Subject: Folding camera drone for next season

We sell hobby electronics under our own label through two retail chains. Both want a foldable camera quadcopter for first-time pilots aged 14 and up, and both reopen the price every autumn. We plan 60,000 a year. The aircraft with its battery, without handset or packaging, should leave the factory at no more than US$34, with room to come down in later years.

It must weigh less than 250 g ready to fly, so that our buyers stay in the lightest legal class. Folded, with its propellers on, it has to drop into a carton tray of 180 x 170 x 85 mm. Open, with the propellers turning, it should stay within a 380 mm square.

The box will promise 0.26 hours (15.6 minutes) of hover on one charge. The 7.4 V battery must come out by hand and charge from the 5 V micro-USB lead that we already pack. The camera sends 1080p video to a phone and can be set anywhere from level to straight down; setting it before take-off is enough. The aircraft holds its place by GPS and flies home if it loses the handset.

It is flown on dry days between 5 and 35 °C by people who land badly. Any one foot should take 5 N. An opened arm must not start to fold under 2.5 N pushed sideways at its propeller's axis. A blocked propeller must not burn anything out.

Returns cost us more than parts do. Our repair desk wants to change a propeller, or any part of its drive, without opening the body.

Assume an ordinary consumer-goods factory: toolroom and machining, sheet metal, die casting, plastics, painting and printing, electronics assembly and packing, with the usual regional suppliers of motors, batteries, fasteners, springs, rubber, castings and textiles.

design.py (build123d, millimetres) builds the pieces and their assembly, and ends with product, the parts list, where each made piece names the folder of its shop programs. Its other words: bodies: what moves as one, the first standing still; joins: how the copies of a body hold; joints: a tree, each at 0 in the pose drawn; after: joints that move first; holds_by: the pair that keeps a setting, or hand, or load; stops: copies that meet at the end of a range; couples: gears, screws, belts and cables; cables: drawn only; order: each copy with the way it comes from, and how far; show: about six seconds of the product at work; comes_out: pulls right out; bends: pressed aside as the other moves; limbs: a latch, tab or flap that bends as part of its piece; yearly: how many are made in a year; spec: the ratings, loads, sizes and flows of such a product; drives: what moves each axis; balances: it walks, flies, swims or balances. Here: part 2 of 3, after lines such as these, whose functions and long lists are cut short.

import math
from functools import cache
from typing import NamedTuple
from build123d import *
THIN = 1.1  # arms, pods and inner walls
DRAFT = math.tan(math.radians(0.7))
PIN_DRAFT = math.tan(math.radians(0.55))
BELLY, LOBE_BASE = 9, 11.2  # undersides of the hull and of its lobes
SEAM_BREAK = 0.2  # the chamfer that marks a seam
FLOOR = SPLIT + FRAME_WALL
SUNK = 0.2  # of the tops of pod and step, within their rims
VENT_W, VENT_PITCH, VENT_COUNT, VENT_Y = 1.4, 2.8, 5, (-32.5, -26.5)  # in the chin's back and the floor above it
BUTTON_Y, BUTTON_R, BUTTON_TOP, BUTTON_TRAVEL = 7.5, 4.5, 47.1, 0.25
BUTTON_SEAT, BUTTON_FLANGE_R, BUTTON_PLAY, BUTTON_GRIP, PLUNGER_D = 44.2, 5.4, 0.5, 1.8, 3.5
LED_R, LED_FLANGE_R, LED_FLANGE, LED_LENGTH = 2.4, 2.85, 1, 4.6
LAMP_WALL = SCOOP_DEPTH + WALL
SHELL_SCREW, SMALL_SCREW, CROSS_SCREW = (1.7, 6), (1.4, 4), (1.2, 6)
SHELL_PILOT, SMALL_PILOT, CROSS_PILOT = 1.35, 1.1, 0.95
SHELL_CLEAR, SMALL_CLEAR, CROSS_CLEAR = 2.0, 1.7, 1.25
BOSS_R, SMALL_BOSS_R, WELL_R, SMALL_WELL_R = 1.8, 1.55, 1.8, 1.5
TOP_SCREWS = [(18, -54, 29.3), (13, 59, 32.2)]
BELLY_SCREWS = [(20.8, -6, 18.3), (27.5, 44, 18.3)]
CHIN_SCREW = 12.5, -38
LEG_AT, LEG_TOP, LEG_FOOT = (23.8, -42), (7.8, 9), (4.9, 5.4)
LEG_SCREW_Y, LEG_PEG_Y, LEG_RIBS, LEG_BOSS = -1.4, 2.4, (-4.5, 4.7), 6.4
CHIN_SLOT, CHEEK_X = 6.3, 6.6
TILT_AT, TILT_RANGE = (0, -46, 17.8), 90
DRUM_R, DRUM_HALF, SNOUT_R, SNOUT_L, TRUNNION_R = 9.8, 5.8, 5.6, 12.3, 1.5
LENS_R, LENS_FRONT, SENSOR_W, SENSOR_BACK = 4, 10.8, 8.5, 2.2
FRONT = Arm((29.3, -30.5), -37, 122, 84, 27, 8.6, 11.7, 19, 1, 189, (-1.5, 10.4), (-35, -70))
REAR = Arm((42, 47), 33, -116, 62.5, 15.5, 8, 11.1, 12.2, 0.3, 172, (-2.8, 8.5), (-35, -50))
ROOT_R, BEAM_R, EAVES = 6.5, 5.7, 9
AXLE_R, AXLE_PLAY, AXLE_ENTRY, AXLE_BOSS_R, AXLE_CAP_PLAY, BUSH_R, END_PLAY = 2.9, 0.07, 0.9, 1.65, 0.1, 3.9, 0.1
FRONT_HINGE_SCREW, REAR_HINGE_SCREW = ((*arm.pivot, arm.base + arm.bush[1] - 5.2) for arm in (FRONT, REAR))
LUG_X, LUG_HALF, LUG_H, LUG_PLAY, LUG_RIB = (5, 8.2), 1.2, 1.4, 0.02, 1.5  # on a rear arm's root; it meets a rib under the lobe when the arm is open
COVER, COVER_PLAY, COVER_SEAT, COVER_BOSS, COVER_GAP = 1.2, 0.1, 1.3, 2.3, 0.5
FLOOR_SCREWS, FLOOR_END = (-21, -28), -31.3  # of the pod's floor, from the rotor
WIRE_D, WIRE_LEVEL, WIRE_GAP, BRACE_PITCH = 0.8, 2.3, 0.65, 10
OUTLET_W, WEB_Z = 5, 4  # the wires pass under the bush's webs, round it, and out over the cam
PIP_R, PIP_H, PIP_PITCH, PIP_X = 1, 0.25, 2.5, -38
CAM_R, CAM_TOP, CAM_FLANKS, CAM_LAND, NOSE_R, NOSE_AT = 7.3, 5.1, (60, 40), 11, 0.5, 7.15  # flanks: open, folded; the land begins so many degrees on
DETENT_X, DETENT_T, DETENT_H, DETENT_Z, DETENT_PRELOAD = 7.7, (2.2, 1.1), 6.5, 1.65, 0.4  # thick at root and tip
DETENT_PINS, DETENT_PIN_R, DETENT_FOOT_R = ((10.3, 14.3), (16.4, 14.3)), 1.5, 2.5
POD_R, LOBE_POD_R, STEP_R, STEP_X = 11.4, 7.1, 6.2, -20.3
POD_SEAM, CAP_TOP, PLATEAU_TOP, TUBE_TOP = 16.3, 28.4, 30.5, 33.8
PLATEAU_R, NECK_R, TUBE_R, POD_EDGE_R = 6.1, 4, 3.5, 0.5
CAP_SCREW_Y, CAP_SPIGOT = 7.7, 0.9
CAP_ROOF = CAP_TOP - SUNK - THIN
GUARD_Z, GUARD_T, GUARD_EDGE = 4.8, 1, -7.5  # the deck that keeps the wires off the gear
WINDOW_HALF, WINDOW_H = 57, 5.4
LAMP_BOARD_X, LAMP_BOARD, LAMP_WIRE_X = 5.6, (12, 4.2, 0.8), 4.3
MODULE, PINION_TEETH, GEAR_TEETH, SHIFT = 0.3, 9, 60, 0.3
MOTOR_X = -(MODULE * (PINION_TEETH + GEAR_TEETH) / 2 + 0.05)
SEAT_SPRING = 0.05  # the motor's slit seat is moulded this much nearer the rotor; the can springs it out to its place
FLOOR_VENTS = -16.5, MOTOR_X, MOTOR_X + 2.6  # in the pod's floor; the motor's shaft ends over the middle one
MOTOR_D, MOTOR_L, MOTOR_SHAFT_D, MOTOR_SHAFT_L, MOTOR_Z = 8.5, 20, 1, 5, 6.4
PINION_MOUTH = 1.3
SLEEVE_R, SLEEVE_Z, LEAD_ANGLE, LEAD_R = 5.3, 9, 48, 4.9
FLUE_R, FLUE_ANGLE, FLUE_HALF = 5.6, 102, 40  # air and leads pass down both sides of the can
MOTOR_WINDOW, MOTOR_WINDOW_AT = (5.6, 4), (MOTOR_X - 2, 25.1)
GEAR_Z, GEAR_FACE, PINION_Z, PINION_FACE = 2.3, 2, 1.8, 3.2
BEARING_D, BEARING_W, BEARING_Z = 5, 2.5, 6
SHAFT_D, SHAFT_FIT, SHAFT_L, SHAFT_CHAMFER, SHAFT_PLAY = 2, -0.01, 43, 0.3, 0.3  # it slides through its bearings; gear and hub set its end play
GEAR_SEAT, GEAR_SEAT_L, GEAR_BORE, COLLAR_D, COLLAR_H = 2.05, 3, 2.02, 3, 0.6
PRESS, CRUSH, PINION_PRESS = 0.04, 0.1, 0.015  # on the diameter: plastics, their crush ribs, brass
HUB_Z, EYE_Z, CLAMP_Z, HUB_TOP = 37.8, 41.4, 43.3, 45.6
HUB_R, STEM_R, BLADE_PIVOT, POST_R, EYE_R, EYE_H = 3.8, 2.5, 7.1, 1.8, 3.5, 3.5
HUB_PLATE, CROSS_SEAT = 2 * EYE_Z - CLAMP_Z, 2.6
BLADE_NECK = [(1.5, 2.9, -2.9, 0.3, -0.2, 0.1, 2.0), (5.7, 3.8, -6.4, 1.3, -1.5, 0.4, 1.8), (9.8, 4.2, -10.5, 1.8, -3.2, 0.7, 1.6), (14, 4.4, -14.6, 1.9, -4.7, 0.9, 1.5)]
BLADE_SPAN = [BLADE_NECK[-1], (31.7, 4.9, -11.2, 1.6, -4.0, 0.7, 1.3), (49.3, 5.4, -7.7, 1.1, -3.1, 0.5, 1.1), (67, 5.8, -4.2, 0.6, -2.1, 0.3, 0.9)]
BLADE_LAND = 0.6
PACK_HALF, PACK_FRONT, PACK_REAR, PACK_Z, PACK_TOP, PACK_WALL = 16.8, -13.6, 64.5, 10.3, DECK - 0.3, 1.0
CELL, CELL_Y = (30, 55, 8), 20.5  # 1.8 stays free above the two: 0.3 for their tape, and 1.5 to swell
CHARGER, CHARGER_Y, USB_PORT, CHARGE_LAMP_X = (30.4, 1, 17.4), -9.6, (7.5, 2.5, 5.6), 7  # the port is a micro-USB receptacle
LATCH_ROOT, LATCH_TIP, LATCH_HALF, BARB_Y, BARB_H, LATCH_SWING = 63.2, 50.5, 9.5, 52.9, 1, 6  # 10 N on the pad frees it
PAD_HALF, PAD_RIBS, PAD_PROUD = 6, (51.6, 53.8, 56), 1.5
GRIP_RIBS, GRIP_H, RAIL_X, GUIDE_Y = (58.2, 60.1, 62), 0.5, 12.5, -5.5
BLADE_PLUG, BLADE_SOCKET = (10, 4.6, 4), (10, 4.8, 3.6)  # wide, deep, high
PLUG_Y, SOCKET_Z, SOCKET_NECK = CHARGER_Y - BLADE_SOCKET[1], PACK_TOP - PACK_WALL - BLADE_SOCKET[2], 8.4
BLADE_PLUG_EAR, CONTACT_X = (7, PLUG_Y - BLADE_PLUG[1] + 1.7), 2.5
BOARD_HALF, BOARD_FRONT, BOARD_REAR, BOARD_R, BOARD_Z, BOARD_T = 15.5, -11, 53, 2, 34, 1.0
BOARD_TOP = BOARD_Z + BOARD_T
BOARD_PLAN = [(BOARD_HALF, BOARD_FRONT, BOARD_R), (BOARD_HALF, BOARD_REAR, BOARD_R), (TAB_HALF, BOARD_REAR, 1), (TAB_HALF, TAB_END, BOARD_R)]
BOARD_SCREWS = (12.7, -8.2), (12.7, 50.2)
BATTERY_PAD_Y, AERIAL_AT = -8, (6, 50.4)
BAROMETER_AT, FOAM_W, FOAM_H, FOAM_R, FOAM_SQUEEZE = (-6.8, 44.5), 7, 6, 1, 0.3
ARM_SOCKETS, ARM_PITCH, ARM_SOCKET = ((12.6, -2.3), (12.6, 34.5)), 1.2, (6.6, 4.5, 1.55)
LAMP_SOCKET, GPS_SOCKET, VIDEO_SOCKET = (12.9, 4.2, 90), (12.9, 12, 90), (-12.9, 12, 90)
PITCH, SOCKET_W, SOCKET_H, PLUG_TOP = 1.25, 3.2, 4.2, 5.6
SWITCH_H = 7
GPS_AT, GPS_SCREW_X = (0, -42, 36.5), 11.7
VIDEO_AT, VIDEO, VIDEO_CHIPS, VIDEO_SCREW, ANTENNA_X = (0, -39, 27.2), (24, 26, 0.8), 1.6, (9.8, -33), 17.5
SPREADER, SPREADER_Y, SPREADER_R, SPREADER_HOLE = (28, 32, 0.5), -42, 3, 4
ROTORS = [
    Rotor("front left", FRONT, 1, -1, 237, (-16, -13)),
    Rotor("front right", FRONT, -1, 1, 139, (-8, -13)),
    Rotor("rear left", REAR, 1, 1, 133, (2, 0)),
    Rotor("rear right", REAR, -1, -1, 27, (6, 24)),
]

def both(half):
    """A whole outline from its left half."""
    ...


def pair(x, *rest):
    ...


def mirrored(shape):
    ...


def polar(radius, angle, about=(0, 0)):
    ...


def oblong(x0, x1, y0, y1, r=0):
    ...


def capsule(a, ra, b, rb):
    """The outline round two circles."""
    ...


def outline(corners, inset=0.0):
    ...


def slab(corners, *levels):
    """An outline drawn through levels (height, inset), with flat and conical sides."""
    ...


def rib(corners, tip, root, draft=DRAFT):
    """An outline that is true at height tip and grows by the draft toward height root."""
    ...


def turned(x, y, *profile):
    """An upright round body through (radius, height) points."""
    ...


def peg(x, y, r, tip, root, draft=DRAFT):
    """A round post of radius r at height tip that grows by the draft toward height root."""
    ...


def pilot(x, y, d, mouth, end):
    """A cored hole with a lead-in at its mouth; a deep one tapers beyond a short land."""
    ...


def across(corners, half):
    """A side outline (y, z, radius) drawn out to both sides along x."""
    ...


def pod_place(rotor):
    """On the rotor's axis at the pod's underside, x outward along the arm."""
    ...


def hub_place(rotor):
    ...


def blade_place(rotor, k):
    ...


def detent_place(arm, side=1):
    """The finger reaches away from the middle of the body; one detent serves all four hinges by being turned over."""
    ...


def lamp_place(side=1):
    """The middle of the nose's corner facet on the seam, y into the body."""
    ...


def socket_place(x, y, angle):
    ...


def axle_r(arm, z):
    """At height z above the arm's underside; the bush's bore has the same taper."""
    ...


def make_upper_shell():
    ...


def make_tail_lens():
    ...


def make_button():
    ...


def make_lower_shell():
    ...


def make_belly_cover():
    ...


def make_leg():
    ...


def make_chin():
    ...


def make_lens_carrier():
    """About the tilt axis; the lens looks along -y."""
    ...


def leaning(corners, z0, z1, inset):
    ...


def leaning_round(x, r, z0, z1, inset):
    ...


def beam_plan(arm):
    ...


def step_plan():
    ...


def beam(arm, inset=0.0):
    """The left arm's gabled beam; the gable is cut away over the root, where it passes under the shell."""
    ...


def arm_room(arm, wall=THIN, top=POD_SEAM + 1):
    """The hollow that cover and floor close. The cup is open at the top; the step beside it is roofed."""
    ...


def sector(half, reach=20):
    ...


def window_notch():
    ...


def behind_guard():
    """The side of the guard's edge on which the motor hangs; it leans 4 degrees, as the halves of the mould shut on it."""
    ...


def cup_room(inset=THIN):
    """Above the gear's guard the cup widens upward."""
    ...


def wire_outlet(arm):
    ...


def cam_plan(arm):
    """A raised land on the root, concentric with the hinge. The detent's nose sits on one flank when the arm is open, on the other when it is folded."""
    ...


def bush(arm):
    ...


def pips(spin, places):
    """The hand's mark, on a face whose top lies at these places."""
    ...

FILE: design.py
@cache
def arm_body(arm):
    root, first, (low, high) = (-arm.length, 0), arm.cover_screws[-1], arm.bush
    with BuildPart() as room:
        add(arm_room(arm))
        add(slab(oblong(-20, 20, -20, 20), (GUARD_Z, 0), (POD_SEAM + 2, 0)) - behind_guard(), mode=Mode.SUBTRACT)
        for angle in (-115, -45, 45, 115):  # seats of the floor
            add(Rot(0, 0, angle) * rib(oblong(POD_R - 1.75, POD_R, -0.5, 0.5), COVER, GUARD_Z + 0.1), mode=Mode.SUBTRACT)
        add(cup_room() - behind_guard() - [peg(0, y, 2.75, POD_SEAM + 1, GUARD_Z, PIN_DRAFT) for y in (-CAP_SCREW_Y, CAP_SCREW_Y)])
        add(peg(0, 0, 2.7, GUARD_Z + GUARD_T + 0.1, GUARD_Z - 0.1))  # for the gear's hub
        for x in (*FLOOR_SCREWS, *arm.cover_screws):
            add(peg(x, 0, SMALL_BOSS_R, COVER_BOSS, POD_SEAM + 2), mode=Mode.SUBTRACT)
        # one cross rib that clamps the wires, and a zigzag over them against twisting, which also backs the walls where the arm meets its stops
        over_wires = WIRE_LEVEL + WIRE_D / 2 + 0.1
        brace = rib(oblong(-0.55, 0.55, -9, 9), over_wires, arm.ridge)
        add(rib(oblong(first - 0.55, first + 0.55, -9, 9), WIRE_LEVEL + WIRE_GAP / 2, arm.ridge), mode=Mode.SUBTRACT)
        for k in range(int((STEP_X - STEP_R - first) / BRACE_PITCH)):
            add(Pos(first + (k + 0.5) * BRACE_PITCH, 0) * Rot(0, 0, math.copysign(45, -arm.swing) * (-1) ** k) * brace, mode=Mode.SUBTRACT)
        for angle, reach, z in ((0, arm.length + first, over_wires), (-45, 9, WEB_Z), (45, 9, WEB_Z)):  # webs of the bush
            add(Pos(*root) * Rot(0, 0, angle) * rib(oblong(AXLE_R, reach, -0.55, 0.55), z, arm.ridge), mode=Mode.SUBTRACT)
    with BuildPart() as body:
        add(leaning_round(0, POD_R, 0, POD_SEAM, 0))
        chamfer(body.faces().sort_by(Axis.Z)[-1].edges(), SEAM_BREAK)
        fillet(body.faces().sort_by(Axis.Z)[0].edges(), POD_EDGE_R)
        add([beam(arm), leaning(step_plan(), 0, POD_SEAM, 0), Pos(*root) * rib(cam_plan(arm), 0, CAM_TOP, -PIN_DRAFT)])
        add(room.part, mode=Mode.SUBTRACT)
        add(slab(step_plan(), (POD_SEAM - SUNK, THIN + 0.1), (POD_SEAM + 1, THIN)) & slab(oblong(-30, MOTOR_X - 8, -8, 8), (0, 0), (20, 0)), mode=Mode.SUBTRACT)  # sunk top of the step
        add(window_notch(), mode=Mode.SUBTRACT)
        add(wire_outlet(arm), mode=Mode.SUBTRACT)
        add(bush(arm))
        add(turned(*root, (axle_r(arm, low) + AXLE_PLAY, low), (axle_r(arm, high) + AXLE_PLAY, high)), mode=Mode.SUBTRACT)
        for x in (*FLOOR_SCREWS, *arm.cover_screws):
            add(pilot(x, 0, SMALL_PILOT, COVER_BOSS, arm.root - 1.2 if x == first else EAVES), mode=Mode.SUBTRACT)
        add(peg(FLOOR_SCREWS[0], 0, SMALL_PILOT / 2 + 0.02, EAVES, POD_SEAM + 1), mode=Mode.SUBTRACT)  # the first boss is cored from the step too
        socket, end = POD_SEAM - CAP_SPIGOT, POD_SEAM - WINDOW_H
        for y in (-CAP_SCREW_Y, CAP_SCREW_Y):
            add(turned(0, y, (1.7, GUARD_Z - 0.1), (1.6, end), (SHELL_PILOT / 2 - 0.02, end), (SHELL_PILOT / 2, socket - 2.9), (SHELL_PILOT / 2, socket), (1.75, socket), (1.8, POD_SEAM + 0.1)), mode=Mode.SUBTRACT)
        if arm is REAR:
            top = arm.root + LUG_H
            add(Pos(*root) * slab(oblong(*LUG_X, -LUG_HALF, LUG_HALF, 0.3), (arm.root, 0), (top - 0.2, LUG_H * DRAFT), (top, 0.2)))  # stop lug, with a lead-in
    return body.part


def marked_arm(rotor):
    arm = rotor.arm
    with BuildPart() as marked:
        add(arm_body(arm) if rotor.side > 0 else arm_body(arm).mirror(Plane.XZ))
        add(pips(rotor.spin, [(PIP_X - k * PIP_PITCH, 0, arm.ridge - 0.1) for k in (0, 1)]))
    return marked.part


def make_front_left_arm():
    return marked_arm(ROTORS[0])


def make_rear_left_arm():
    return marked_arm(ROTORS[2])


def make_front_right_arm():
    return marked_arm(ROTORS[1])


def make_rear_right_arm():
    return marked_arm(ROTORS[3])


def cover_plate(arm, screws, x0, x1):
    """The stretch from x0 to x1 of the plate that closes the arm's underside."""
    inset = THIN + COVER_PLAY
    with BuildPart() as plate:
        add([leaning(beam_plan(arm), 0, COVER, inset), leaning(step_plan(), 0, COVER, inset), leaning_round(0, POD_R, 0, COVER, inset)])
        add(slab(oblong(x0, x1, -POD_R, POD_R), (-1, 0), (COVER + 1, 0)), mode=Mode.INTERSECT)
        for x in screws:
            add(peg(x, 0, SMALL_WELL_R + 0.95, COVER_BOSS, COVER / 2))
            add(turned(x, 0, (SMALL_WELL_R + 0.03, -0.1), (SMALL_WELL_R, COVER_SEAT), (SMALL_CLEAR / 2, COVER_SEAT), (SMALL_CLEAR / 2, 3)), mode=Mode.SUBTRACT)
    return plate.part


def arm_cover(arm):
    x = arm.cover_screws[-1]
    with BuildPart() as cover:
        add(cover_plate(arm, arm.cover_screws, -arm.length - ROOT_R, FLOOR_END - COVER_GAP))
        for y in (-3.3, 3.3):  # they clamp the wires against the arm's cross rib
            add(rib(oblong(x - 0.55, x + 0.55, y - 1.2, y + 1.2), WIRE_LEVEL - WIRE_GAP / 2, COVER / 2))
        with Locations((-arm.length, 0, 0)):
            Cylinder(BUSH_R + COVER_PLAY + 0.05, 3 * COVER, mode=Mode.SUBTRACT)
    return cover.part


def make_front_arm_cover():
    return arm_cover(FRONT)


def make_rear_arm_cover():
    return arm_cover(REAR)


def pod_floor(arm):
    """It unscrews apart from the arm's cover, so that gear and shaft are changed with the arm in place."""
    with BuildPart() as floor:
        add(cover_plate(arm, FLOOR_SCREWS, FLOOR_END, POD_R))
        add(peg(MOTOR_X - MOTOR_D / 2 + 0.9, 0, 0.7, MOTOR_Z - 0.15, COVER / 2))  # keeps a warm motor from creeping out of its seat
        with BuildSketch():  # the motor's cooling air leaves here
            with Locations(*[(x, 0) for x in FLOOR_VENTS]):
                SlotOverall(7, VENT_W, rotation=90)
        extrude(amount=COVER, mode=Mode.SUBTRACT)
    return floor.part


def make_front_pod_floor():
    return pod_floor(FRONT)


def make_rear_pod_floor():
    return pod_floor(REAR)


def make_detent():
    """About the hinge's axis: a tapered finger with a nose, on a foot that is pressed on two pins. It is drawn free, its preload into the arm."""
    (x1, y), (root, tip), r, half = DETENT_PINS[1], DETENT_T, DETENT_FOOT_R, DETENT_H / 2
    levels, reach = ((-half, 0.03), (0, 0), (half, 0.03)), NOSE_AT - NOSE_R - DETENT_PRELOAD
    with BuildPart() as detent:
        add(slab([(DETENT_X, -1.3, 0.3), (DETENT_X + tip, -1.3, 0.3), (DETENT_X + root, y - r, 0.8), (x1 + r, y - r, r - 0.1), (x1 + r, y + r, r - 0.1), (DETENT_X, y + r, r - 0.1)], *levels))
        add(slab([(reach - 0.85, 0, NOSE_R), (DETENT_X + 0.3, -1.02, 0), (DETENT_X + 0.3, 1.02, 0)], *levels))
        for way in (-1, 1):  # lead-in at either end of the nose
            add(turned(0, 0, (reach + 0.7, way * (half + 0.1)), (reach - 0.1, way * (half - 1.2))), mode=Mode.SUBTRACT)
        with Locations(*DETENT_PINS):
            Cylinder(DETENT_PIN_R - CRUSH / 2 + 0.01, DETENT_H, mode=Mode.SUBTRACT)
    return detent.part


def air_ways():
    """A wide flue down either side of the can, which also takes a lead, and the hood's four vents above."""
    top = MOTOR_WINDOW_AT[1] + MOTOR_WINDOW[1] / 2 - 0.1
    flue = peg(0, 0, FLUE_R, top, SLEEVE_Z - 1, PIN_DRAFT) & rib(sector(FLUE_HALF), top, SLEEVE_Z - 1, PIN_DRAFT)
    vent = rib(oblong(2, LEAD_R + 0.55, -0.6, 0.6), PLATEAU_TOP - 1.4, top - 1)
    return [Pos(MOTOR_X, 0) * Rot(0, 0, side * angle) * shape for side in (-1, 1) for shape, angle in ((flue, FLUE_ANGLE), (vent, 180 - LEAD_ANGLE), (vent, 90))]


def motor_seat():
    """A drafted bore that grips the can at its far end, and along three crush ribs."""
    grip, crush, end = (MOTOR_D - PRESS) / 2, (MOTOR_D - CRUSH) / 2, MOTOR_Z + MOTOR_L
    mouth = grip + (end - 2.8 - SLEEVE_Z) * PIN_DRAFT
    bore = turned(0, 0, (mouth + 0.2, SLEEVE_Z), (mouth, SLEEVE_Z + 0.6), (grip, end - 2.8), (grip, end), (3.3, end), (3.2, PLATEAU_TOP - 1.4))
    crest = turned(0, 0, (grip + 0.25, SLEEVE_Z + 0.7), (crush, SLEEVE_Z + 1.3), (crush, end - 2.8))
    ribs = [Rot(0, 0, angle) * slab(oblong(3, 5, -0.25, 0.25), (SLEEVE_Z + 0.7, 0), (end - 2.8, 0)) - crest for angle in (-48, 48, 180)]
    return Pos(MOTOR_X + SEAT_SPRING, 0) * (bore - ribs)


def bearing_seat(mouth, way):
    """A tight seat with a lead-in and six crush ribs; way: 1 if it is entered from below."""
    r, crush, shoulder = (BEARING_D - PRESS) / 2, (BEARING_D - CRUSH) / 2, mouth + way * BEARING_W
    crest = turned(0, 0, (r + 0.3, mouth), (crush, mouth + way * 0.6), (crush, shoulder))
    ribs = [Rot(0, 0, 60 * k) * slab(oblong(2, 3, -0.2, 0.2), (mouth + way * 0.3, 0), (shoulder, 0)) - crest for k in range(6)]
    return turned(0, 0, (r + 0.3, mouth), (r, mouth + way * 0.3), (r, shoulder)) - ribs


def motor_windows(reach=9):
    """The two openings in the cap's sides through which the can shows."""
    (wide, high), (x, z) = MOTOR_WINDOW, MOTOR_WINDOW_AT
    return [Pos(x, 0, z) * Rot(-side * 90, 0, 0) * rib(oblong(-wide / 2, wide / 2, -high / 2, high / 2, 0.3), 2, reach, 0.03) for side in (1, -1)]


def cap_room(inset=THIN):
    return leaning_round(0, POD_R, POD_SEAM - 1, CAP_TOP - SUNK - inset, inset)


@cache
def make_pod_cap():
    lobe_r = LOBE_POD_R - 0.15
    with BuildPart() as room:
        add(cap_room())
        add([peg(0, y, WELL_R + 0.9, POD_SEAM - 2, CAP_TOP + 3) for y in (-CAP_SCREW_Y, CAP_SCREW_Y)], mode=Mode.SUBTRACT)
    with BuildPart() as cap:
        add(leaning_round(0, POD_R, POD_SEAM, CAP_TOP, 0))
        fillet(cap.faces().sort_by(Axis.Z)[-1].edges(), POD_EDGE_R)
        add(turned(0, 0, (POD_R - 1.5, CAP_TOP - SUNK), (POD_R - 1.2, CAP_TOP + 0.1)), mode=Mode.SUBTRACT)
        add(turned(MOTOR_X, 0, (lobe_r - 0.15, POD_SEAM), (lobe_r - 0.35, CAP_TOP - 1.2), (lobe_r - 0.8, CAP_TOP - 0.3), (lobe_r - 1.6, CAP_TOP)))
        add(turned(0, 0, (PLATEAU_R + 0.05, CAP_TOP - 1), (PLATEAU_R, PLATEAU_TOP - 0.3), (PLATEAU_R - 0.3, PLATEAU_TOP), (NECK_R + 0.05, PLATEAU_TOP), (NECK_R, TUBE_TOP - 0.3), (NECK_R - 0.3, TUBE_TOP)))
        add(turned(MOTOR_X, 0, (4.5, CAP_TOP - 1), (4.3, PLATEAU_TOP - 0.9), (3.6, PLATEAU_TOP - 0.3)))  # hood over the motor's leads
        add(rib(oblong(MOTOR_X + 1, -PLATEAU_R + 1, -1.2, 1.2), PLATEAU_TOP - 0.1, CAP_TOP - 1))
        for angle in (-45, 45):
            add(Rot(0, 0, angle) * Plane.XZ.location * slab([(5, CAP_TOP - 0.5, 0), (10.3, CAP_TOP - 0.5, 0), (8.6, PLATEAU_TOP - 0.1, 0.8), (5, PLATEAU_TOP - 0.1, 0)], (-0.55, 0), (0.55, 0)))
        gusset = Plane.XZ.location * slab([(3.4, CAP_TOP - 0.6, 0), (6.1, CAP_TOP - 0.6, 0), (4, PLATEAU_TOP - 0.2, 0.5), (3.4, PLATEAU_TOP - 0.2, 0)], (-0.5, 0), (0.5, 0))
        add([Pos(MOTOR_X, 0) * Rot(0, 0, angle) * gusset for angle in (-111, 111, 180)])  # ribs of the hood
        add(rib(oblong(MOTOR_X - 9.2, MOTOR_X - 7, -1.2, 1.2, 0.3), POD_SEAM + 1.1, POD_SEAM))  # tab of the flange
        add(slab(capsule((MOTOR_X - 2.6, 0), 5.2, (MOTOR_X, 0), 6.2), (POD_SEAM, 0), (POD_SEAM + 1, 0.1), (POD_SEAM + 1.3, 0.4)))  # flange on the step
        add(room.part, mode=Mode.SUBTRACT)
        add([peg(0, 0, TUBE_R, BEARING_Z, PLATEAU_TOP - 0.5), peg(MOTOR_X, 0, SLEEVE_R, SLEEVE_Z, CAP_TOP - 0.5), rib(oblong(MOTOR_X + 3, -2, -0.45, 0.45), SLEEVE_Z + 0.5, CAP_TOP - 0.5)])
        for y in (-CAP_SCREW_Y, CAP_SCREW_Y):
            add(turned(0, y, (1.55, POD_SEAM - CAP_SPIGOT), (1.7, POD_SEAM - CAP_SPIGOT + 0.2), (1.7, POD_SEAM + 0.5)))
            add(turned(0, y, (SHELL_CLEAR / 2 - 0.1, POD_SEAM - 2), (SHELL_CLEAR / 2 - 0.1, POD_SEAM + 0.9), (WELL_R - 0.1, POD_SEAM + 0.9), (WELL_R + 0.05, TUBE_TOP)), mode=Mode.SUBTRACT)
        add(rib(oblong(-14, 14, -14, 14), POD_SEAM, POD_SEAM - 3) - [peg(0, y, 1.72, POD_SEAM - 3, POD_SEAM + 1, 0) for y in (-CAP_SCREW_Y, CAP_SCREW_Y)] - slab(oblong(-20, 4.5, -5.6, 5.6), (0, 0), (20, 0)), mode=Mode.SUBTRACT)
        add([bearing_seat(BEARING_Z, 1), turned(0, 0, (2.1, BEARING_Z + BEARING_W), (1.85, TUBE_TOP - BEARING_W)), bearing_seat(TUBE_TOP, -1)], mode=Mode.SUBTRACT)
        add([motor_seat(), *air_ways()], mode=Mode.SUBTRACT)
        for side in (-1, 1):
            add(Rot(0, 0, side * 128) * rib(oblong(5.2, 8.6, -1.5, 1.5, 0.3), CAP_ROOF - 0.1, PLATEAU_TOP + 1), mode=Mode.SUBTRACT)  # vent
        add(motor_windows(), mode=Mode.SUBTRACT)
        add(peg(8.2, 0, 1.4, CAP_ROOF - 0.1, PLATEAU_TOP), mode=Mode.SUBTRACT)  # socket for a propeller guard
    return cap.part


def make_pod_window():
    low, top, (wide, high, thick) = POD_SEAM - WINDOW_H, POD_SEAM - 0.15, LAMP_BOARD
    inner = POD_R - THIN - POD_SEAM * DRAFT - 0.14
    with BuildPart() as window:
        add(leaning_round(0, POD_R + 0.1, low, top, 0))
        add(Pos(0.08, 0) * slab(sector(WINDOW_HALF), (low, 0), (POD_SEAM, 0.06)), mode=Mode.INTERSECT)
        add(turned(0, 0, (inner - 0.13, low - 1), (inner - 0.04, POD_SEAM + 1)), mode=Mode.SUBTRACT)
        ear = rib(oblong(LAMP_BOARD_X - 1.1, LAMP_BOARD_X + thick + 1, wide / 2 - 1, POD_R), top, low) & turned(0, 0, (inner + 0.04, low), (inner - 0.02, POD_SEAM))
        add([ear, ear.mirror(Plane.XZ)])
        add(slab(oblong(LAMP_BOARD_X, LAMP_BOARD_X + thick, -wide / 2, wide / 2), (POD_SEAM - high - 0.2, -0.02), (POD_SEAM + 1, -0.08)), mode=Mode.SUBTRACT)
    return window.part


# ================================================================ drive
def involute_wheel(teeth, shift, backlash=0.03):
    """A spur gear's outline of 20 degrees pressure angle, with a tooth on +x."""
    angle, pitch = math.radians(20), MODULE * teeth / 2
    base, tip, root = pitch * math.cos(angle), pitch + MODULE * (1 + shift), pitch - MODULE * (1.25 - shift)
    involute = lambda a: math.tan(a) - a
    half = lambda r: math.degrees((math.pi / 2 + 2 * shift * math.tan(angle) - backlash / 2 / MODULE) / teeth + involute(angle) - involute(math.acos(min(base / r, 1))))
    foot = max(root, base)
    edges = []
    for k in range(teeth):
        at = lambda r, side, n=k: polar(r, 360 * n / teeth + side * half(r))
        middle = (foot + tip) / 2
        if foot > root:
            edges += [Edge.make_line(at(root, side), at(foot, side)) for side in (-1, 1)]
        edges += [Edge.make_three_point_arc(at(foot, side), at(middle, side), at(tip, side)) for side in (-1, 1)]
        edges += [Edge.make_line(at(tip, -1), at(tip, 1)), Edge.make_line(at(root, 1), at(root, -1, k + 1))]
    return Face(Wire(edges))


def make_main_gear():
    hub, bore = BEARING_Z - GEAR_Z, GEAR_BORE / 2
    with BuildPart() as gear:
        extrude(involute_wheel(GEAR_TEETH, -SHIFT), amount=GEAR_FACE, dir=(0, 0, 1))
        add(turned(0, 0, (7.4, 1), (7.5, GEAR_FACE)), mode=Mode.SUBTRACT)
        add(turned(0, 0, (2.35, 0.5), (2.3, hub - 0.4), (1.6, hub - 0.3), (1.55, hub)))
        with PolarLocations(4.9, 6):
            Cylinder(1.4, 2 * GEAR_FACE, mode=Mode.SUBTRACT)
        add(turned(0, 0, (bore + 0.25, 0), (bore, 0.3), (bore, hub)), mode=Mode.SUBTRACT)
    return gear.part


def make_pinion():
    with BuildPart() as pinion:
        extrude(involute_wheel(PINION_TEETH, SHIFT), amount=PINION_FACE, dir=(0, 0, 1))
        with Locations((0, 0, PINION_FACE)):
            CounterSinkHole((MOTOR_SHAFT_D - PINION_PRESS) / 2, PINION_MOUTH / 2, counter_sink_angle=90)
    return pinion.part


def make_rotor_shaft():
    """The gear goes on from the top, down to the collar that carries the lift; z = 0 is the gear's underside."""
    r, seat, collar = (SHAFT_D + SHAFT_FIT) / 2, GEAR_SEAT / 2, COLLAR_D / 2
    with BuildPart() as shaft:
        with BuildSketch(Plane.XZ):  # the gear's seat is knurled; it is drawn plain
            Polygon((0, -COLLAR_H), (collar - 0.2, -COLLAR_H), (collar, 0.2 - COLLAR_H), (collar, 0), (seat, 0), (seat, GEAR_SEAT_L), (r, GEAR_SEAT_L),
                    (r, SHAFT_L - SHAFT_CHAMFER), (r - SHAFT_CHAMFER, SHAFT_L), (0, SHAFT_L), align=None)
        revolve(axis=Axis.Z)
        with Locations(Pos(0, 0, EYE_Z - GEAR_Z) * Rot(90, 0, 0)):
            Cylinder(CROSS_CLEAR / 2, 2 * SHAFT_D, mode=Mode.SUBTRACT)
    return shaft.part


# ================================================================ propellers
def hub_plan(r=HUB_R):
    return capsule((-BLADE_PIVOT, 0), r, (BLADE_PIVOT, 0), r)


def cross_hole(reach=HUB_R + 1):
    """Head, shank and pilot of the screw that passes through the shaft."""
    steps = (1.25 + (reach - CROSS_SEAT) * 0.04, -reach), (1.25, -CROSS_SEAT), (CROSS_CLEAR / 2, -CROSS_SEAT), (CROSS_CLEAR / 2, 0), (CROSS_PILOT / 2, 0), (CROSS_PILOT / 2, reach)
    return Pos(0, 0, EYE_Z) * Rot(-90, 0, 0) * turned(0, 0, *steps)


def make_hub():
    plate, stem = HUB_PLATE, TUBE_TOP + SHAFT_PLAY
    with BuildPart() as hub:
        add(slab(hub_plan(), (HUB_Z, 0.4), (HUB_Z + 0.4, 0.03), (plate, 0)))
        add(turned(0, 0, (1.45, stem), (1.5, stem + 0.4), (STEM_R - 0.05, stem + 0.4), (STEM_R, HUB_Z + 0.1)))
        add(rib(oblong(-2.2, 2.2, -HUB_R + 0.4, HUB_R - 0.4, 1.2), CLAMP_Z, plate))
        for x in (-BLADE_PIVOT, BLADE_PIVOT):
            add(turned(x, 0, (POST_R + 0.02, plate), (POST_R - 0.02, CLAMP_Z - 0.2), (POST_R - 0.2, CLAMP_Z)))
            add(pilot(x, 0, SHELL_PILOT, CLAMP_Z, HUB_Z - 1), mode=Mode.SUBTRACT)
        add(turned(0, 0, (SHAFT_D / 2 + 0.15, stem), (SHAFT_D / 2 + 0.02, stem + 0.3), (SHAFT_D / 2 + 0.02, HUB_TOP)), mode=Mode.SUBTRACT)
        add(cross_hole(), mode=Mode.SUBTRACT)
    return hub.part


def make_hub_clamp():
    floor = CLAMP_Z + 1.1
    with BuildPart() as pockets:
        add(slab(hub_plan(), (floor, 1.05), (HUB_TOP + 0.1, 1)))
        half_ring = peg(BLADE_PIVOT, 0, 2.4, HUB_TOP + 1, CLAMP_Z) & slab(oblong(0, BLADE_PIVOT, -5, 5), (CLAMP_Z, 0), (HUB_TOP + 1, 0))
        cross_rib = rib(oblong(BLADE_PIVOT - 0.7, BLADE_PIVOT + 0.2, -5, 5), HUB_TOP + 1, CLAMP_Z)
        for feature in (*mirrored(half_ring), *mirrored(cross_rib), peg(0, 0, 2.1, HUB_TOP + 1, CLAMP_Z), rib(oblong(-12, 12, -0.4, 0.4), HUB_TOP + 1, CLAMP_Z)):
            add(feature, mode=Mode.SUBTRACT)
    with BuildPart() as clamp:
        add(slab(hub_plan(), (CLAMP_Z, 0), (HUB_TOP - 0.3, 0.05), (HUB_TOP, 0.3)))
        add(pockets.part, mode=Mode.SUBTRACT)
        with Locations((-BLADE_PIVOT, 0, HUB_TOP), (BLADE_PIVOT, 0, HUB_TOP)):
            CounterBoreHole(SHELL_CLEAR / 2 - 0.1, WELL_R - 0.1, HUB_TOP - floor)
        add(pilot(0, 0, SHAFT_D + 0.1, CLAMP_Z, HUB_TOP), mode=Mode.SUBTRACT)
    return clamp.part

def blade_line(row, lift_edge=0.0, lift_middle=0.0):
    """Leading edge, middle and trailing edge of a section's camber line."""
    x, lead, trail, high, low, camber, _ = row
    return Vector(x, lead, high + lift_edge), Vector(x, (lead + trail) / 2, (high + low) / 2 + camber + lift_middle), Vector(x, trail, low + lift_edge)


def blade_section(row):
    upper, lower = (blade_line(row, side * BLADE_LAND / 2, side * row[-1] / 2) for side in (1, -1))
    return Wire([Edge.make_spline(list(upper)), Edge.make_line(upper[2], lower[2]), Edge.make_spline(list(reversed(lower))), Edge.make_line(lower[0], upper[0])])


@cache
def blade_body():
    """About its pivot, pointing along +x, the leading edge toward +y."""
    tip, lead, trail = BLADE_SPAN[-1][:3]
    with BuildPart() as blade:
        for rows in (BLADE_NECK, BLADE_SPAN):
            add(Solid.make_loft([blade_section(row) for row in rows]))
        add(slab([(-5, -30, 0), (tip - 9, trail - 9, 0), (tip - 0.6, trail + 0.3, 2), (tip - 0.1, lead - 0.6, 2.5), (tip - 9, lead + 3, 0), (-5, 20, 0)], (-9, 0), (9, 0)), mode=Mode.INTERSECT)
        add(turned(0, 0, (EYE_R - 0.3, -EYE_H / 2), (EYE_R - 0.02, 0.3 - EYE_H / 2), (EYE_R, 0), (EYE_R - 0.02, EYE_H / 2 - 0.3), (EYE_R - 0.3, EYE_H / 2)))
        Cylinder(POST_R + 0.12, EYE_H, mode=Mode.SUBTRACT)
    return blade.part


def marked_blade(spin):
    tops = [blade_line(row, lift_middle=row[-1] / 2)[1] for row in BLADE_NECK[-2:]]
    with BuildPart() as blade:
        add(blade_body() if spin > 0 else blade_body().mirror(Plane.XZ))
        add(pips(spin, [(top.X, spin * top.Y, top.Z) for top in tops]))
    return blade.part


def make_anticlockwise_blade():
    return marked_blade(1)


def make_clockwise_blade():
    return marked_blade(-1)


# ================================================================ battery
def pack_plan():
    return oblong(-PACK_HALF, PACK_HALF, PACK_FRONT, PACK_REAR, 2)


def pack_room():
    rim = PACK_TOP - PACK_WALL
    return slab(pack_plan(), (PACK_Z + PACK_WALL, PACK_WALL + (rim - PACK_Z) * DRAFT), (rim + 1, PACK_WALL))


def socket_notch():
    """The socket's neck lies in it, so that the wall takes the push and the pull of the plug."""
    return rib(oblong(-SOCKET_NECK / 2 - 0.05, SOCKET_NECK / 2 + 0.05, PACK_FRONT - 1, PACK_FRONT + 2), SOCKET_Z, PACK_TOP)


def make_battery_tray():
    rim, floor, end = PACK_TOP - PACK_WALL, PACK_Z + PACK_WALL, CELL_Y + CELL[1] / 2
    nose, port_y = PACK_FRONT + (rim - PACK_Z) * DRAFT, CHARGER_Y - USB_PORT[1] / 2
    with BuildPart() as tray:
        add(slab(pack_plan(), (PACK_Z, (rim - PACK_Z) * DRAFT), (rim, 0)))
        add(pack_room(), mode=Mode.SUBTRACT)
        lead_in = across([(nose - 1, PACK_Z - 1, 0), (nose + 1.7, PACK_Z - 1, 0), (nose - 1, PACK_Z + 1.7, 0)], 6)
        add(mirrored(Pos(RAIL_X, 0) * lead_in), mode=Mode.SUBTRACT)
        add(rib(oblong(0.6 - PACK_HALF, PACK_HALF - 0.6, end + 0.4, end + 1.3), rim - 1.5, floor - 0.5))  # shuts the cells off from the latch's slot
        for y in (CHARGER_Y - 1.15, CHARGER_Y + CHARGER[1] + 0.15):  # slots of the board, which stands clear of the cells
            add(mirrored(rib(oblong(PACK_HALF - 3, PACK_HALF - 0.6, y, y + 1), floor + 7, floor - 0.5)))
        add(socket_notch(), mode=Mode.SUBTRACT)
        with Locations((0, port_y, PACK_Z)):
            Box(USB_PORT[0] + 0.4, USB_PORT[1] + 0.2, 3 * PACK_WALL, mode=Mode.SUBTRACT)
            with Locations((CHARGE_LAMP_X, 0)):
                Cylinder(0.6, 3 * PACK_WALL, mode=Mode.SUBTRACT)
        for y in GRIP_RIBS:
            add(mirrored(rib(oblong(PACK_HALF - 0.6, PACK_HALF + GRIP_H - 0.25, y - 0.3, y + 0.3, 0.25), PACK_Z + 1, rim, PIN_DRAFT)))
        # the latch: a tongue cut free in the floor, with a ribbed thumb pad between two barbs that ride in on their ramps
        gap = slab(oblong(-LATCH_HALF - 1, LATCH_HALF + 1, LATCH_TIP - 1, LATCH_ROOT), (PACK_Z - 1, 0), (floor + 1, 0))
        add(gap - slab(oblong(-LATCH_HALF, LATCH_HALF, LATCH_TIP, LATCH_ROOT + 1), (PACK_Z - 2, 0), (floor + 2, 0)), mode=Mode.SUBTRACT)
        barb = across([(LATCH_TIP, PACK_Z, 0), (BARB_Y - 0.6, PACK_Z - BARB_H, 0), (BARB_Y, PACK_Z - BARB_H, 0), (BARB_Y, PACK_Z, 0)], (LATCH_HALF - PAD_HALF) / 2)
        add(mirrored(Pos((LATCH_HALF + PAD_HALF) / 2, 0) * barb))
        for y in PAD_RIBS:
            add(slab(oblong(-PAD_HALF - 0.1, PAD_HALF + 0.1, y - 0.55, y + 0.55), (BELLY - PAD_PROUD, 0.25), (BELLY - PAD_PROUD + 0.25, 0.05), (PACK_Z, 0)))
    return tray.part


def make_battery_lid():
    rim = PACK_TOP - PACK_WALL
    with BuildPart() as lid:
        add(slab(pack_plan(), (rim, 0), (PACK_TOP - 0.3, 0.02), (PACK_TOP, 0.3)))
        tongue = slab(pack_plan(), (rim - 1.2, PACK_WALL + 0.15), (rim, PACK_WALL + 0.08)) - slab(pack_plan(), (rim - 2, PACK_WALL + 1), (rim + 1, PACK_WALL + 1.1))
        gaps = oblong(-BLADE_SOCKET[0] / 2 - 0.2, BLADE_SOCKET[0] / 2 + 0.2, PACK_FRONT, 0), oblong(-20, 20, CHARGER_Y - 0.5, CELL_Y + CELL[1] / 2 + 1)  # for socket, board and cells
        add(tongue - [slab(gap, (rim - 3, 0), (rim + 1, 0)) for gap in gaps])
    return lid.part


# ================================================================ boards
def make_main_board():
    with BuildPart() as board:
        with BuildSketch():
            add(Face(outline(both(BOARD_PLAN))))
            with Locations(*[at for x, y in BOARD_SCREWS for at in pair(x, y)]):
                Circle(SMALL_CLEAR / 2, mode=Mode.SUBTRACT)
        extrude(amount=BOARD_T)
    return board.part


def make_lamp_board():
    with BuildPart() as board:
        Box(*LAMP_BOARD, align=(Align.CENTER, Align.CENTER, Align.MIN))
    return board.part


def make_barometer_foam():
    with BuildPart() as foam:
        with BuildSketch():
            RectangleRounded(FOAM_W, FOAM_W, FOAM_R)
        extrude(amount=FOAM_H)
    return foam.part


def make_heat_spreader():
    """It takes the video module's 1.3 W to 18 cm2 of black metal in the vents' air, and screens the GPS above. The driver reaches the module's screws through it."""
    with BuildPart() as spreader:
        with BuildSketch():
            RectangleRounded(*SPREADER[:2], SPREADER_R)
            with Locations(*pair(VIDEO_SCREW[0], VIDEO_SCREW[1] - SPREADER_Y)):
                Circle(SPREADER_HOLE / 2, mode=Mode.SUBTRACT)
        extrude(amount=SPREADER[2])
    return spreader.part


# ================================================================ bought parts
UP = (Align.CENTER, Align.CENTER, Align.MIN)


def tapping_screw(d, length):
    with BuildPart() as screw:
        add(turned(0, 0, (0.1 * d, -length), (d / 2, 0.8 * d - length), (d / 2, 0), (0.95 * d, 0), (0.95 * d, 0.48 * d), (0.65 * d, 0.83 * d)))
        with Locations((0, 0, 0.83 * d)):
            for turn in (0, 90):
                Box(1.05 * d, 0.25 * d, 0.9 * d, rotation=(0, 0, turn), mode=Mode.SUBTRACT)
    return screw.part


def make_shell_screw():
    return tapping_screw(*SHELL_SCREW)


def make_small_screw():
    return tapping_screw(*SMALL_SCREW)


def make_cross_screw():
    return tapping_screw(*CROSS_SCREW)


def make_motor_can():
    """The front face lies on z = 0, the shaft points to +z."""
    with BuildPart() as can:
        with Locations((0, 0, -MOTOR_L)):
            Cylinder(MOTOR_D / 2, MOTOR_L, align=UP)
            Cylinder(MOTOR_D / 2 - 0.5, 0.4, align=UP, mode=Mode.SUBTRACT)
        fillet(can.edges().group_by(Axis.Z)[-1], 0.4)
        Cylinder(1.5, 0.5, align=UP)
        with Locations((0, 0, 0.5)):
            Hole(MOTOR_SHAFT_D / 2 + 0.03, MOTOR_L - 1.5)
    return can.part


def make_motor_shaft():
    with BuildPart() as shaft:
        with Locations((0, 0, 3 - MOTOR_L)):
            Cylinder(MOTOR_SHAFT_D / 2, MOTOR_SHAFT_L + MOTOR_L - 3, align=UP)
        chamfer(shaft.edges().group_by(Axis.Z)[-1], 0.1)
    return shaft.part


def bearing_ring(inner, outer, ball, mode):
    with BuildPart() as ring:
        Cylinder(outer / 2, BEARING_W, align=UP)
        Cylinder(inner / 2, BEARING_W, align=UP, mode=Mode.SUBTRACT)
        with Locations((0, 0, BEARING_W / 2)):
            Torus((SHAFT_D + BEARING_D) / 4, ball / 2, mode=mode)
    return ring.part


def make_bearing_inner_ring():
    return bearing_ring(SHAFT_D, 3.2, 0.86, Mode.SUBTRACT)


def make_bearing_outer_ring():
    return bearing_ring(3.3, BEARING_D, 0.8, Mode.ADD)


def make_friction_ring():
    with BuildPart() as ring:
        Torus(TRUNNION_R + 0.5, 0.5)
    return ring.part


def make_nose_lamp():
    with BuildPart() as lamp:
        Cylinder(LED_R, LED_LENGTH, align=UP)
        fillet(lamp.edges().group_by(Axis.Z)[-1], LED_R - 0.2)
        Cylinder(LED_FLANGE_R, LED_FLANGE, align=UP)
        with Locations(*pair(1.27, 0, -1)):
            Box(0.5, 0.5, 2)
    return lamp.part


def make_lens_module():
    """Sensor board, square holder and M7 barrel; it looks along +z from the tilt axis."""
    with BuildPart() as module:
        with Locations((0, 0, -SENSOR_BACK)):
            Box(SENSOR_W, SENSOR_W, 4, align=UP)
        add(turned(0, 0, (LENS_R, 1), (LENS_R, 3.6), (3.5, 3.6), (3.5, LENS_FRONT - 3.6), (LENS_R, LENS_FRONT - 3.4), (LENS_R, LENS_FRONT), (2.4, LENS_FRONT), (2.3, LENS_FRONT + 0.7), (1.7, LENS_FRONT + 0.7), (1, LENS_FRONT + 0.1)))
        with Locations((0, 0, LENS_FRONT - 1)):
            Sphere(1.5)
    return module.part


def make_video_module():
    _, long, thick = VIDEO
    with BuildPart() as module:
        Box(*VIDEO, align=UP)
        with Locations(*pair(VIDEO_SCREW[0], VIDEO_SCREW[1] - VIDEO_AT[1])):
            Cylinder(SMALL_CLEAR / 2, 3 * thick, mode=Mode.SUBTRACT)
        with Locations((1, 4, thick)):
            Box(6, 5, 1.2, align=UP)  # program memory
        with Locations((-5, -6, thick)):
            Box(9, 9, VIDEO_CHIPS, align=UP)  # encoder
        with Locations((6, -6, thick)):
            Box(8, 10, VIDEO_CHIPS, align=UP)  # radio under its shield
        with Locations((0, long / 2 - 2, thick)):
            Box(9, 3, 1, align=UP)  # ribbon socket
    return module.part


def make_sleeve_antenna():
    with BuildPart() as antenna:
        add(turned(0, 0, (0.8, -9), (0.8, -4), (1.5, -3), (1.5, 8.5), (0.8, 9)))
    return antenna.part


def make_radio_aerial():
    with BuildPart() as aerial:
        with BuildLine(Plane.YZ):
            FilletPolyline((0, 0), (0, 5.5), (-26, 7), radius=2)
        with BuildSketch():
            Circle(0.4)
        sweep()
    return aerial.part


def make_gps_module():
    with BuildPart() as module:
        with BuildSketch():
            RectangleRounded(2 * GPS_SCREW_X + 4.6, 21, 1.5)
            with Locations(*pair(GPS_SCREW_X, 0)):
                Circle(SMALL_CLEAR / 2, mode=Mode.SUBTRACT)
        extrude(amount=1)
        with BuildSketch(Plane.XY.offset(1)):
            RectangleRounded(18, 18, 1.5)
        extrude(amount=4)  # ceramic patch
        with Locations((0, 0, -1.8)):
            Box(16, 12.2, 1.8, align=UP)  # receiver
        with Locations((0, -8.5, -0.9)):
            Box(3, 3, 0.9, align=UP)  # compass
    return module.part


def make_cell():
    with BuildPart() as cell:
        Box(*CELL, align=UP)
        fillet(cell.edges().filter_by(Axis.Y), 1.5)
    return cell.part


def make_protection_board():
    """It stands on its edge, with its parts in front and its USB port downward."""
    with BuildPart() as board:
        Box(*CHARGER, align=(Align.CENTER, Align.MIN, Align.MIN))
        with Locations((0, 0, 0.1 - PACK_WALL)):
            Box(*USB_PORT, align=(Align.CENTER, Align.MAX, Align.MIN))
        with Locations((0, -USB_PORT[1] / 2, 0.1 - PACK_WALL)):
            Box(6.9, 1.85, 3.5, align=UP, mode=Mode.SUBTRACT)
        with Locations(*pair(8.5, 0, 8), (0, 0, 8)):
            Box(4, 1.5, 4, align=(Align.CENTER, Align.MAX, Align.MIN))  # charger, its coil, and the protecting switches
        with Locations((CHARGE_LAMP_X, 0, 0.5)):
            Box(1.6, 0.8, 0.8, align=(Align.CENTER, Align.MAX, Align.MIN))  # lamp
    return board.part


def make_battery_socket():
    wide, deep, high = BLADE_SOCKET
    with BuildPart() as socket:
        Box(*BLADE_SOCKET, align=(Align.CENTER, Align.MIN, Align.MIN))
        chamfer(socket.edges().filter_by(Axis.Z).group_by(Axis.Y)[0], 0.3)
        with Locations(*pair(wide / 2, PACK_FRONT - PLUG_Y + PACK_WALL / 2 + 0.025)):
            Box(wide - SOCKET_NECK, PACK_WALL + 0.15, high, align=UP, mode=Mode.SUBTRACT)  # grooves for the wall
        funnel = Rot(-90, 0, 0) * slab(oblong(-0.35, 0.35, -1.1, 1.1), (0, -0.5), (1, 0), (deep - 0.3, 0))
        add(mirrored(Pos(CONTACT_X, 0, high / 2) * funnel), mode=Mode.SUBTRACT)
    return socket.part


def make_battery_plug():
    (wide, deep, high), (x, y) = BLADE_PLUG, BLADE_PLUG_EAR
    with BuildPart() as plug:
        with Locations((0, -deep / 2, 0)):
            Box(wide, deep, high, align=UP)
        with BuildSketch(Plane.XY.offset(high - 1)):
            with Locations((0, y - PLUG_Y)):
                SlotCenterToCenter(2 * x, 3.2)
                with Locations(*pair(x, 0)):
                    Circle(SMALL_CLEAR / 2, mode=Mode.SUBTRACT)
        extrude(amount=1)
        blade = Rot(-90, 0, 0) * slab(oblong(-0.3, 0.3, -1, 1), (0, 0), (BLADE_SOCKET[1] - 1.2, 0), (BLADE_SOCKET[1] - 0.6, 0.22))
        add(mirrored(Pos(CONTACT_X, 0, SOCKET_Z + BLADE_SOCKET[2] / 2 - FLOOR) * blade))
    return plug.part


def make_arm_socket():
    long, deep, high = ARM_SOCKET
    with BuildPart() as socket:
        Box(*ARM_SOCKET, align=UP)
        with Locations((0, 0, 0.3)):
            Box(long - 1, deep - 0.8, high, align=UP, mode=Mode.SUBTRACT)
        with Locations((0, -deep / 2, 0.55)):
            Box(4 * ARM_PITCH - 0.2, 1, high, align=UP, mode=Mode.SUBTRACT)  # for the wires
    return socket.part


def make_arm_plug():
    long, deep, high = ARM_SOCKET
    with BuildPart() as plug:
        with Locations((0, 0, 0.3)):
            Box(long - 1 + PRESS, deep - 0.8 + PRESS, high - 0.3, align=UP)
    return plug.part


def socket_length(ways):
    return PITCH * (ways - 1) + 3


def wire_socket(ways):
    with BuildPart() as socket:
        Box(socket_length(ways), SOCKET_W, SOCKET_H, align=UP)
        with Locations((0, 0, 1)):
            Box(socket_length(ways) - 0.8, SOCKET_W - 1, SOCKET_H, align=UP, mode=Mode.SUBTRACT)
        with Locations((0, SOCKET_W / 2, 2)):
            Box(1.1, 2, SOCKET_H, align=UP, mode=Mode.SUBTRACT)  # keyway
    return socket.part


def wire_plug(ways):
    with BuildPart() as plug:
        with Locations((0, 0, 1)):
            Box(socket_length(ways) - 0.8, SOCKET_W - 1 + PRESS, PLUG_TOP - 1, align=UP)
        with Locations((0, SOCKET_W / 2 - 0.5, 2.1)):
            Box(1, 0.9, PLUG_TOP - 2.1, align=UP)  # key
        with Locations((0, 0, PLUG_TOP - 0.7)):
            Box(socket_length(ways), SOCKET_W - 1, 0.7, align=UP)
    return plug.part


def make_switch_body():
    with BuildPart() as body:
        Box(6, 6, 3.5, align=UP)
        with GridLocations(7.4, 4.5, 2, 2):
            Box(1.6, 0.7, 0.3, align=UP)
        with Locations((0, 0, 3.5)):
            Hole(PLUNGER_D / 2 + 0.1, 0.8 + BUTTON_TRAVEL)
    return body.part


def make_switch_plunger():
    with BuildPart() as plunger:
        with Locations((0, 0, 2.7)):
            Cylinder(PLUNGER_D / 2, SWITCH_H - 2.7, align=UP)
        chamfer(plunger.edges().group_by(Axis.Z)[-1], 0.15)
    return plunger.part


# ================================================================ assembly
OVER = Rot(180, 0, 0)
SIDES = (1, -1)
PODS = [pod_place(rotor) for rotor in ROTORS]
HUBS = [hub_place(rotor) for rotor in ROTORS]
BEARINGS = [pod * Pos(0, 0, z) for pod in PODS for z in (BEARING_Z, TUBE_TOP - BEARING_W)]
ARM_SOCKET_PLACES = [socket_place(side * x, y, side * 90) for x, y in ARM_SOCKETS for side in SIDES]
LAMP_SOCKET_PLACES = [socket_place(*at) for at in pair(*LAMP_SOCKET)]
LAMP_BOARD_PLACE = Location(Plane((LAMP_BOARD_X, 0, POD_SEAM - 0.2 - LAMP_BOARD[1] / 2), x_dir=(0, 1, 0), z_dir=(1, 0, 0)))
LAMP_BOARDS = [pod * LAMP_BOARD_PLACE * Rot(0, 0, 90 + 90 * rotor.side) for pod, rotor in zip(PODS, ROTORS)]  # plus pad toward the yellow wire

if __name__ == "__main__":
    shell_screw, small_screw, cross_screw = make_shell_screw(), make_small_screw(), make_cross_screw()
    leg, lamp, friction_ring, antenna, cell, detent = make_leg(), make_nose_lamp(), make_friction_ring(), make_sleeve_antenna(), make_cell(), make_detent()
    front_cover, rear_cover, cap, window, lamp_board = make_front_arm_cover(), make_rear_arm_cover(), make_pod_cap(), make_pod_window(), make_lamp_board()
    front_floor, rear_floor = make_front_pod_floor(), make_rear_pod_floor()
    can, motor_shaft, pinion, gear, shaft = make_motor_can(), make_motor_shaft(), make_pinion(), make_main_gear(), make_rotor_shaft()
    inner_ring, outer_ring, hub, clamp = make_bearing_inner_ring(), make_bearing_outer_ring(), make_hub(), make_hub_clamp()
    blades = {1: make_anticlockwise_blade(), -1: make_clockwise_blade()}
    sockets, plugs = ({ways: make(ways) for ways in (2, 5, 6)} for make in (wire_socket, wire_plug))
    arm_socket, arm_plug = make_arm_socket(), make_arm_plug()
    assembly = Compound(children=[
        Location() * make_lower_shell(),  # Lower shell-1
        Location() * make_upper_shell(),  # Upper shell-1
        Location() * make_belly_cover(),  # Belly cover-1
        Location() * make_tail_lens(),  # Tail lens-1
        Pos(0, BUTTON_Y) * make_button(),  # Power button-1
        *[Pos(x, y) * leg for x, y in pair(*LEG_AT)],  # Leg
        *[lamp_place(side) * Pos(0, LAMP_WALL + LED_FLANGE + 0.05) * Rot(90, 0, 0) * lamp for side in SIDES],  # Nose lamp
        Location() * make_chin(),  # Chin-1
        Pos(TILT_AT) * make_lens_carrier(),  # Lens carrier-1
        Pos(TILT_AT) * Rot(90, 0, 0) * make_lens_module(),  # Lens module-1
        *[Pos(TILT_AT) * Pos(side * (DRUM_HALF + CHEEK_X) / 2, 0) * Rot(0, 90, 0) * friction_ring for side in SIDES],  # Friction ring
        PODS[0] * make_front_left_arm(),  # Front left arm-1
        PODS[1] * make_front_right_arm(),  # Front right arm-1
        PODS[2] * make_rear_left_arm(),  # Rear left arm-1
        PODS[3] * make_rear_right_arm(),  # Rear right arm-1
        *[pod * front_cover for pod in PODS[:2]],  # Front arm cover
        *[pod * rear_cover for pod in PODS[2:]],  # Rear arm cover
        *[pod * front_floor for pod in PODS[:2]],  # Front pod floor
        *[pod * rear_floor for pod in PODS[2:]],  # Rear pod floor
        *[detent_place(rotor.arm, rotor.side) * detent for rotor in ROTORS],  # Detent
        *[pod * cap for pod in PODS],  # Pod cap
        *[pod * window for pod in PODS],  # Pod window
        *[place * lamp_board for place in LAMP_BOARDS],  # Lamp board
        *[pod * Pos(MOTOR_X, 0, MOTOR_Z) * OVER * can for pod in PODS],  # Motor can
        *[pod * Pos(MOTOR_X, 0, MOTOR_Z) * OVER * motor_shaft for pod in PODS],  # Motor shaft
        *[pod * Pos(MOTOR_X, 0, PINION_Z) * Rot(0, 0, 180) * pinion for pod in PODS],  # Pinion
        *[pod * Pos(0, 0, GEAR_Z) * gear for pod in PODS],  # Main gear
        *[place * Pos(0, 0, GEAR_Z) * shaft for place in HUBS],  # Rotor shaft
        *[place * inner_ring for place in BEARINGS],  # Bearing inner ring
        *[place * outer_ring for place in BEARINGS],  # Bearing outer ring
        *[place * hub for place in HUBS],  # Propeller hub
        *[place * clamp for place in HUBS],  # Hub clamp
        *[blade_place(rotor, k) * blades[-1] for rotor in ROTORS if rotor.spin < 0 for k in (0, 1)],  # Clockwise blade
        *[blade_place(rotor, k) * blades[1] for rotor in ROTORS if rotor.spin > 0 for k in (0, 1)],  # Anticlockwise blade
        Location() * make_battery_tray(),  # Battery tray-1
        Location() * make_battery_lid(),  # Battery lid-1
        *[Pos(0, CELL_Y, PACK_Z + PACK_WALL + k * CELL[2]) * cell for k in (0, 1)],  # Battery cell
        Pos(0, CHARGER_Y, PACK_Z + PACK_WALL) * make_protection_board(),  # Protection board-1
        Pos(0, PLUG_Y, SOCKET_Z) * make_battery_socket(),  # Battery socket-1
        Pos(0, PLUG_Y, FLOOR) * make_battery_plug(),  # Battery plug-1
        Pos(0, 0, BOARD_Z) * make_main_board(),  # Main board-1
        Pos(*BAROMETER_AT, BOARD_TOP - FOAM_SQUEEZE) * make_barometer_foam(),  # Barometer foam-1
        Pos(*AERIAL_AT, BOARD_TOP) * make_radio_aerial(),  # Radio aerial-1
        Pos(0, BUTTON_Y, BOARD_TOP) * make_switch_body(),  # Switch body-1
        Pos(0, BUTTON_Y, BOARD_TOP) * make_switch_plunger(),  # Switch plunger-1
        *[place * arm_socket for place in ARM_SOCKET_PLACES],  # Arm socket
        *[place * arm_plug for place in ARM_SOCKET_PLACES],  # Arm plug
        *[place * sockets[2] for place in LAMP_SOCKET_PLACES],  # Lamp socket
        *[place * plugs[2] for place in LAMP_SOCKET_PLACES],  # Lamp plug
        socket_place(*GPS_SOCKET) * sockets[6],  # GPS socket-1
        socket_place(*GPS_SOCKET) * plugs[6],  # GPS plug-1
        socket_place(*VIDEO_SOCKET) * sockets[5],  # Video socket-1
        socket_place(*VIDEO_SOCKET) * plugs[5],  # Video plug-1
        Pos(GPS_AT) * make_gps_module(),  # GPS module-1
        Pos(VIDEO_AT) * make_video_module(),  # Video module-1
        Pos(0, SPREADER_Y, VIDEO_AT[2] + VIDEO[2] + VIDEO_CHIPS) * make_heat_spreader(),  # Heat spreader-1
        *[Pos(x, y, FLOOR + 1.5) * Rot(90, 0, 0) * antenna for x, y in pair(ANTENNA_X, VIDEO_AT[1])],  # Video antenna
        *[Pos(at) * OVER * shell_screw for screw in TOP_SCREWS for at in pair(*screw)],  # Shell screw
        *[Pos(at) * OVER * shell_screw for screw in BELLY_SCREWS for at in pair(*screw)],  # Belly screw
        *[Pos(at) * OVER * shell_screw for screw in (FRONT_HINGE_SCREW, REAR_HINGE_SCREW) for at in pair(*screw)],  # Hinge screw
        *[Pos(at) * shell_screw for at in pair(*CHIN_SCREW, FLOOR)],  # Chin screw
        *[Pos(at) * shell_screw for at in pair(LEG_AT[0], LEG_AT[1] + LEG_SCREW_Y, FLOOR)],  # Leg screw
        *[pod * Pos(0, side * CAP_SCREW_Y, POD_SEAM + 0.9) * shell_screw for pod in PODS for side in SIDES],  # Cap screw
        *[place * Pos(side * BLADE_PIVOT, 0, CLAMP_Z + 1.1) * shell_screw for place in HUBS for side in SIDES],  # Pivot screw
        *[place * Pos(0, -CROSS_SEAT, EYE_Z) * Rot(90, 0, 0) * cross_screw for place in HUBS],  # Cross screw
        *[pod * Pos(x, 0, COVER_SEAT) * OVER * small_screw for pod, rotor in zip(PODS, ROTORS) for x in rotor.arm.cover_screws],  # Cover screw
        *[pod * Pos(x, 0, COVER_SEAT) * OVER * small_screw for pod in PODS for x in FLOOR_SCREWS],  # Floor screw
        *[Pos(at) * small_screw for screw in BOARD_SCREWS for at in pair(*screw, BOARD_TOP)],  # Board screw
        *[Pos(at) * OVER * small_screw for at in pair(GPS_SCREW_X, *GPS_AT[1:])],  # GPS screw
        *[Pos(at) * small_screw for at in pair(*BLADE_PLUG_EAR, FLOOR + BLADE_PLUG[2])],  # Plug screw
        *[Pos(at) * small_screw for at in pair(*VIDEO_SCREW, VIDEO_AT[2] + VIDEO[2])],  # Video screw
    ])


def cable(d, colour, corners):
    """A wire through corners (body, point), each rounded as widely as its neighbours allow, up to five diameters."""
    points = [Vector(point) for _, point in corners]
    ways = [(b - a).normalized() for a, b in zip(points, points[1:])]
    shares = [0, *[math.tan(math.radians(a.get_angle(b)) / 2) for a, b in zip(ways, ways[1:])], 0]
    through = [(corners[0][0], points[0], ways[0])]
    for k in range(1, len(points) - 1):
        radius = min(5 * d, *[(points[k] - points[n]).length / (shares[k] + shares[n] + 1e-9) for n in (k - 1, k + 1)])
        for sign, way in ((-1, ways[k - 1]), (1, ways[k])):
            point = points[k] + way * sign * radius * shares[k]
            if (point - through[-1][1]).length > 0.4:
                through.append((corners[k][0], point, way))
    if (points[-1] - through[-1][1]).length < 0.4:
        through.pop()
    through.append((corners[-1][0], points[-1], ways[-1]))
    return {"d": d, "finish": f"{colour} plastic", "through": [[body, [round(v, 2) for v in point], [round(v, 3) for v in way]] for body, point, way in through]}


def on(body, points, place=Location()):
    return [(body, (place * Pos(point)).position) for point in points]


def beside(points, aside):
    """A run of points (x, y, z), moved to its left."""
    ways = [Vector(b[0] - a[0], b[1] - a[1]).normalized() for a, b in zip(points, points[1:])]
    mitres = [(come + go) / (1 + come.dot(go)) for come, go in zip(ways[:1] + ways, ways + ways[-1:])]
    return [(x - mitre.Y * aside, y + mitre.X * aside, z) for (x, y, z), mitre in zip(points, mitres)]


# The slack of each motor lead above the pod's floor: distance from the rotor, height. Here it is soldered to the arm's wire; joint and shrink sleeve are not drawn
LEAD_BIGHT = [(-18, WIRE_LEVEL), (-18, 12), (-23, 12), (-23, WIRE_LEVEL)]
# The slack that each left arm's wires keep in the body, so that folding does not pull on them: x, y, height
BIGHTS = {FRONT: [(23.1, -22.7, 32.6), (19.1, -23.4, 32.6), (18.6, -32.4, 33), (12.6, -32.4, 33), (12.6, -22, 33.4), (18.8, -12, 35.5)],
          REAR: [(35.4, 39.2, 21.1), (30.9, 41.6, 21.8), (31.4, 47.8, 22), (24.4, 46.6, 22), (23, 41, 22)]}
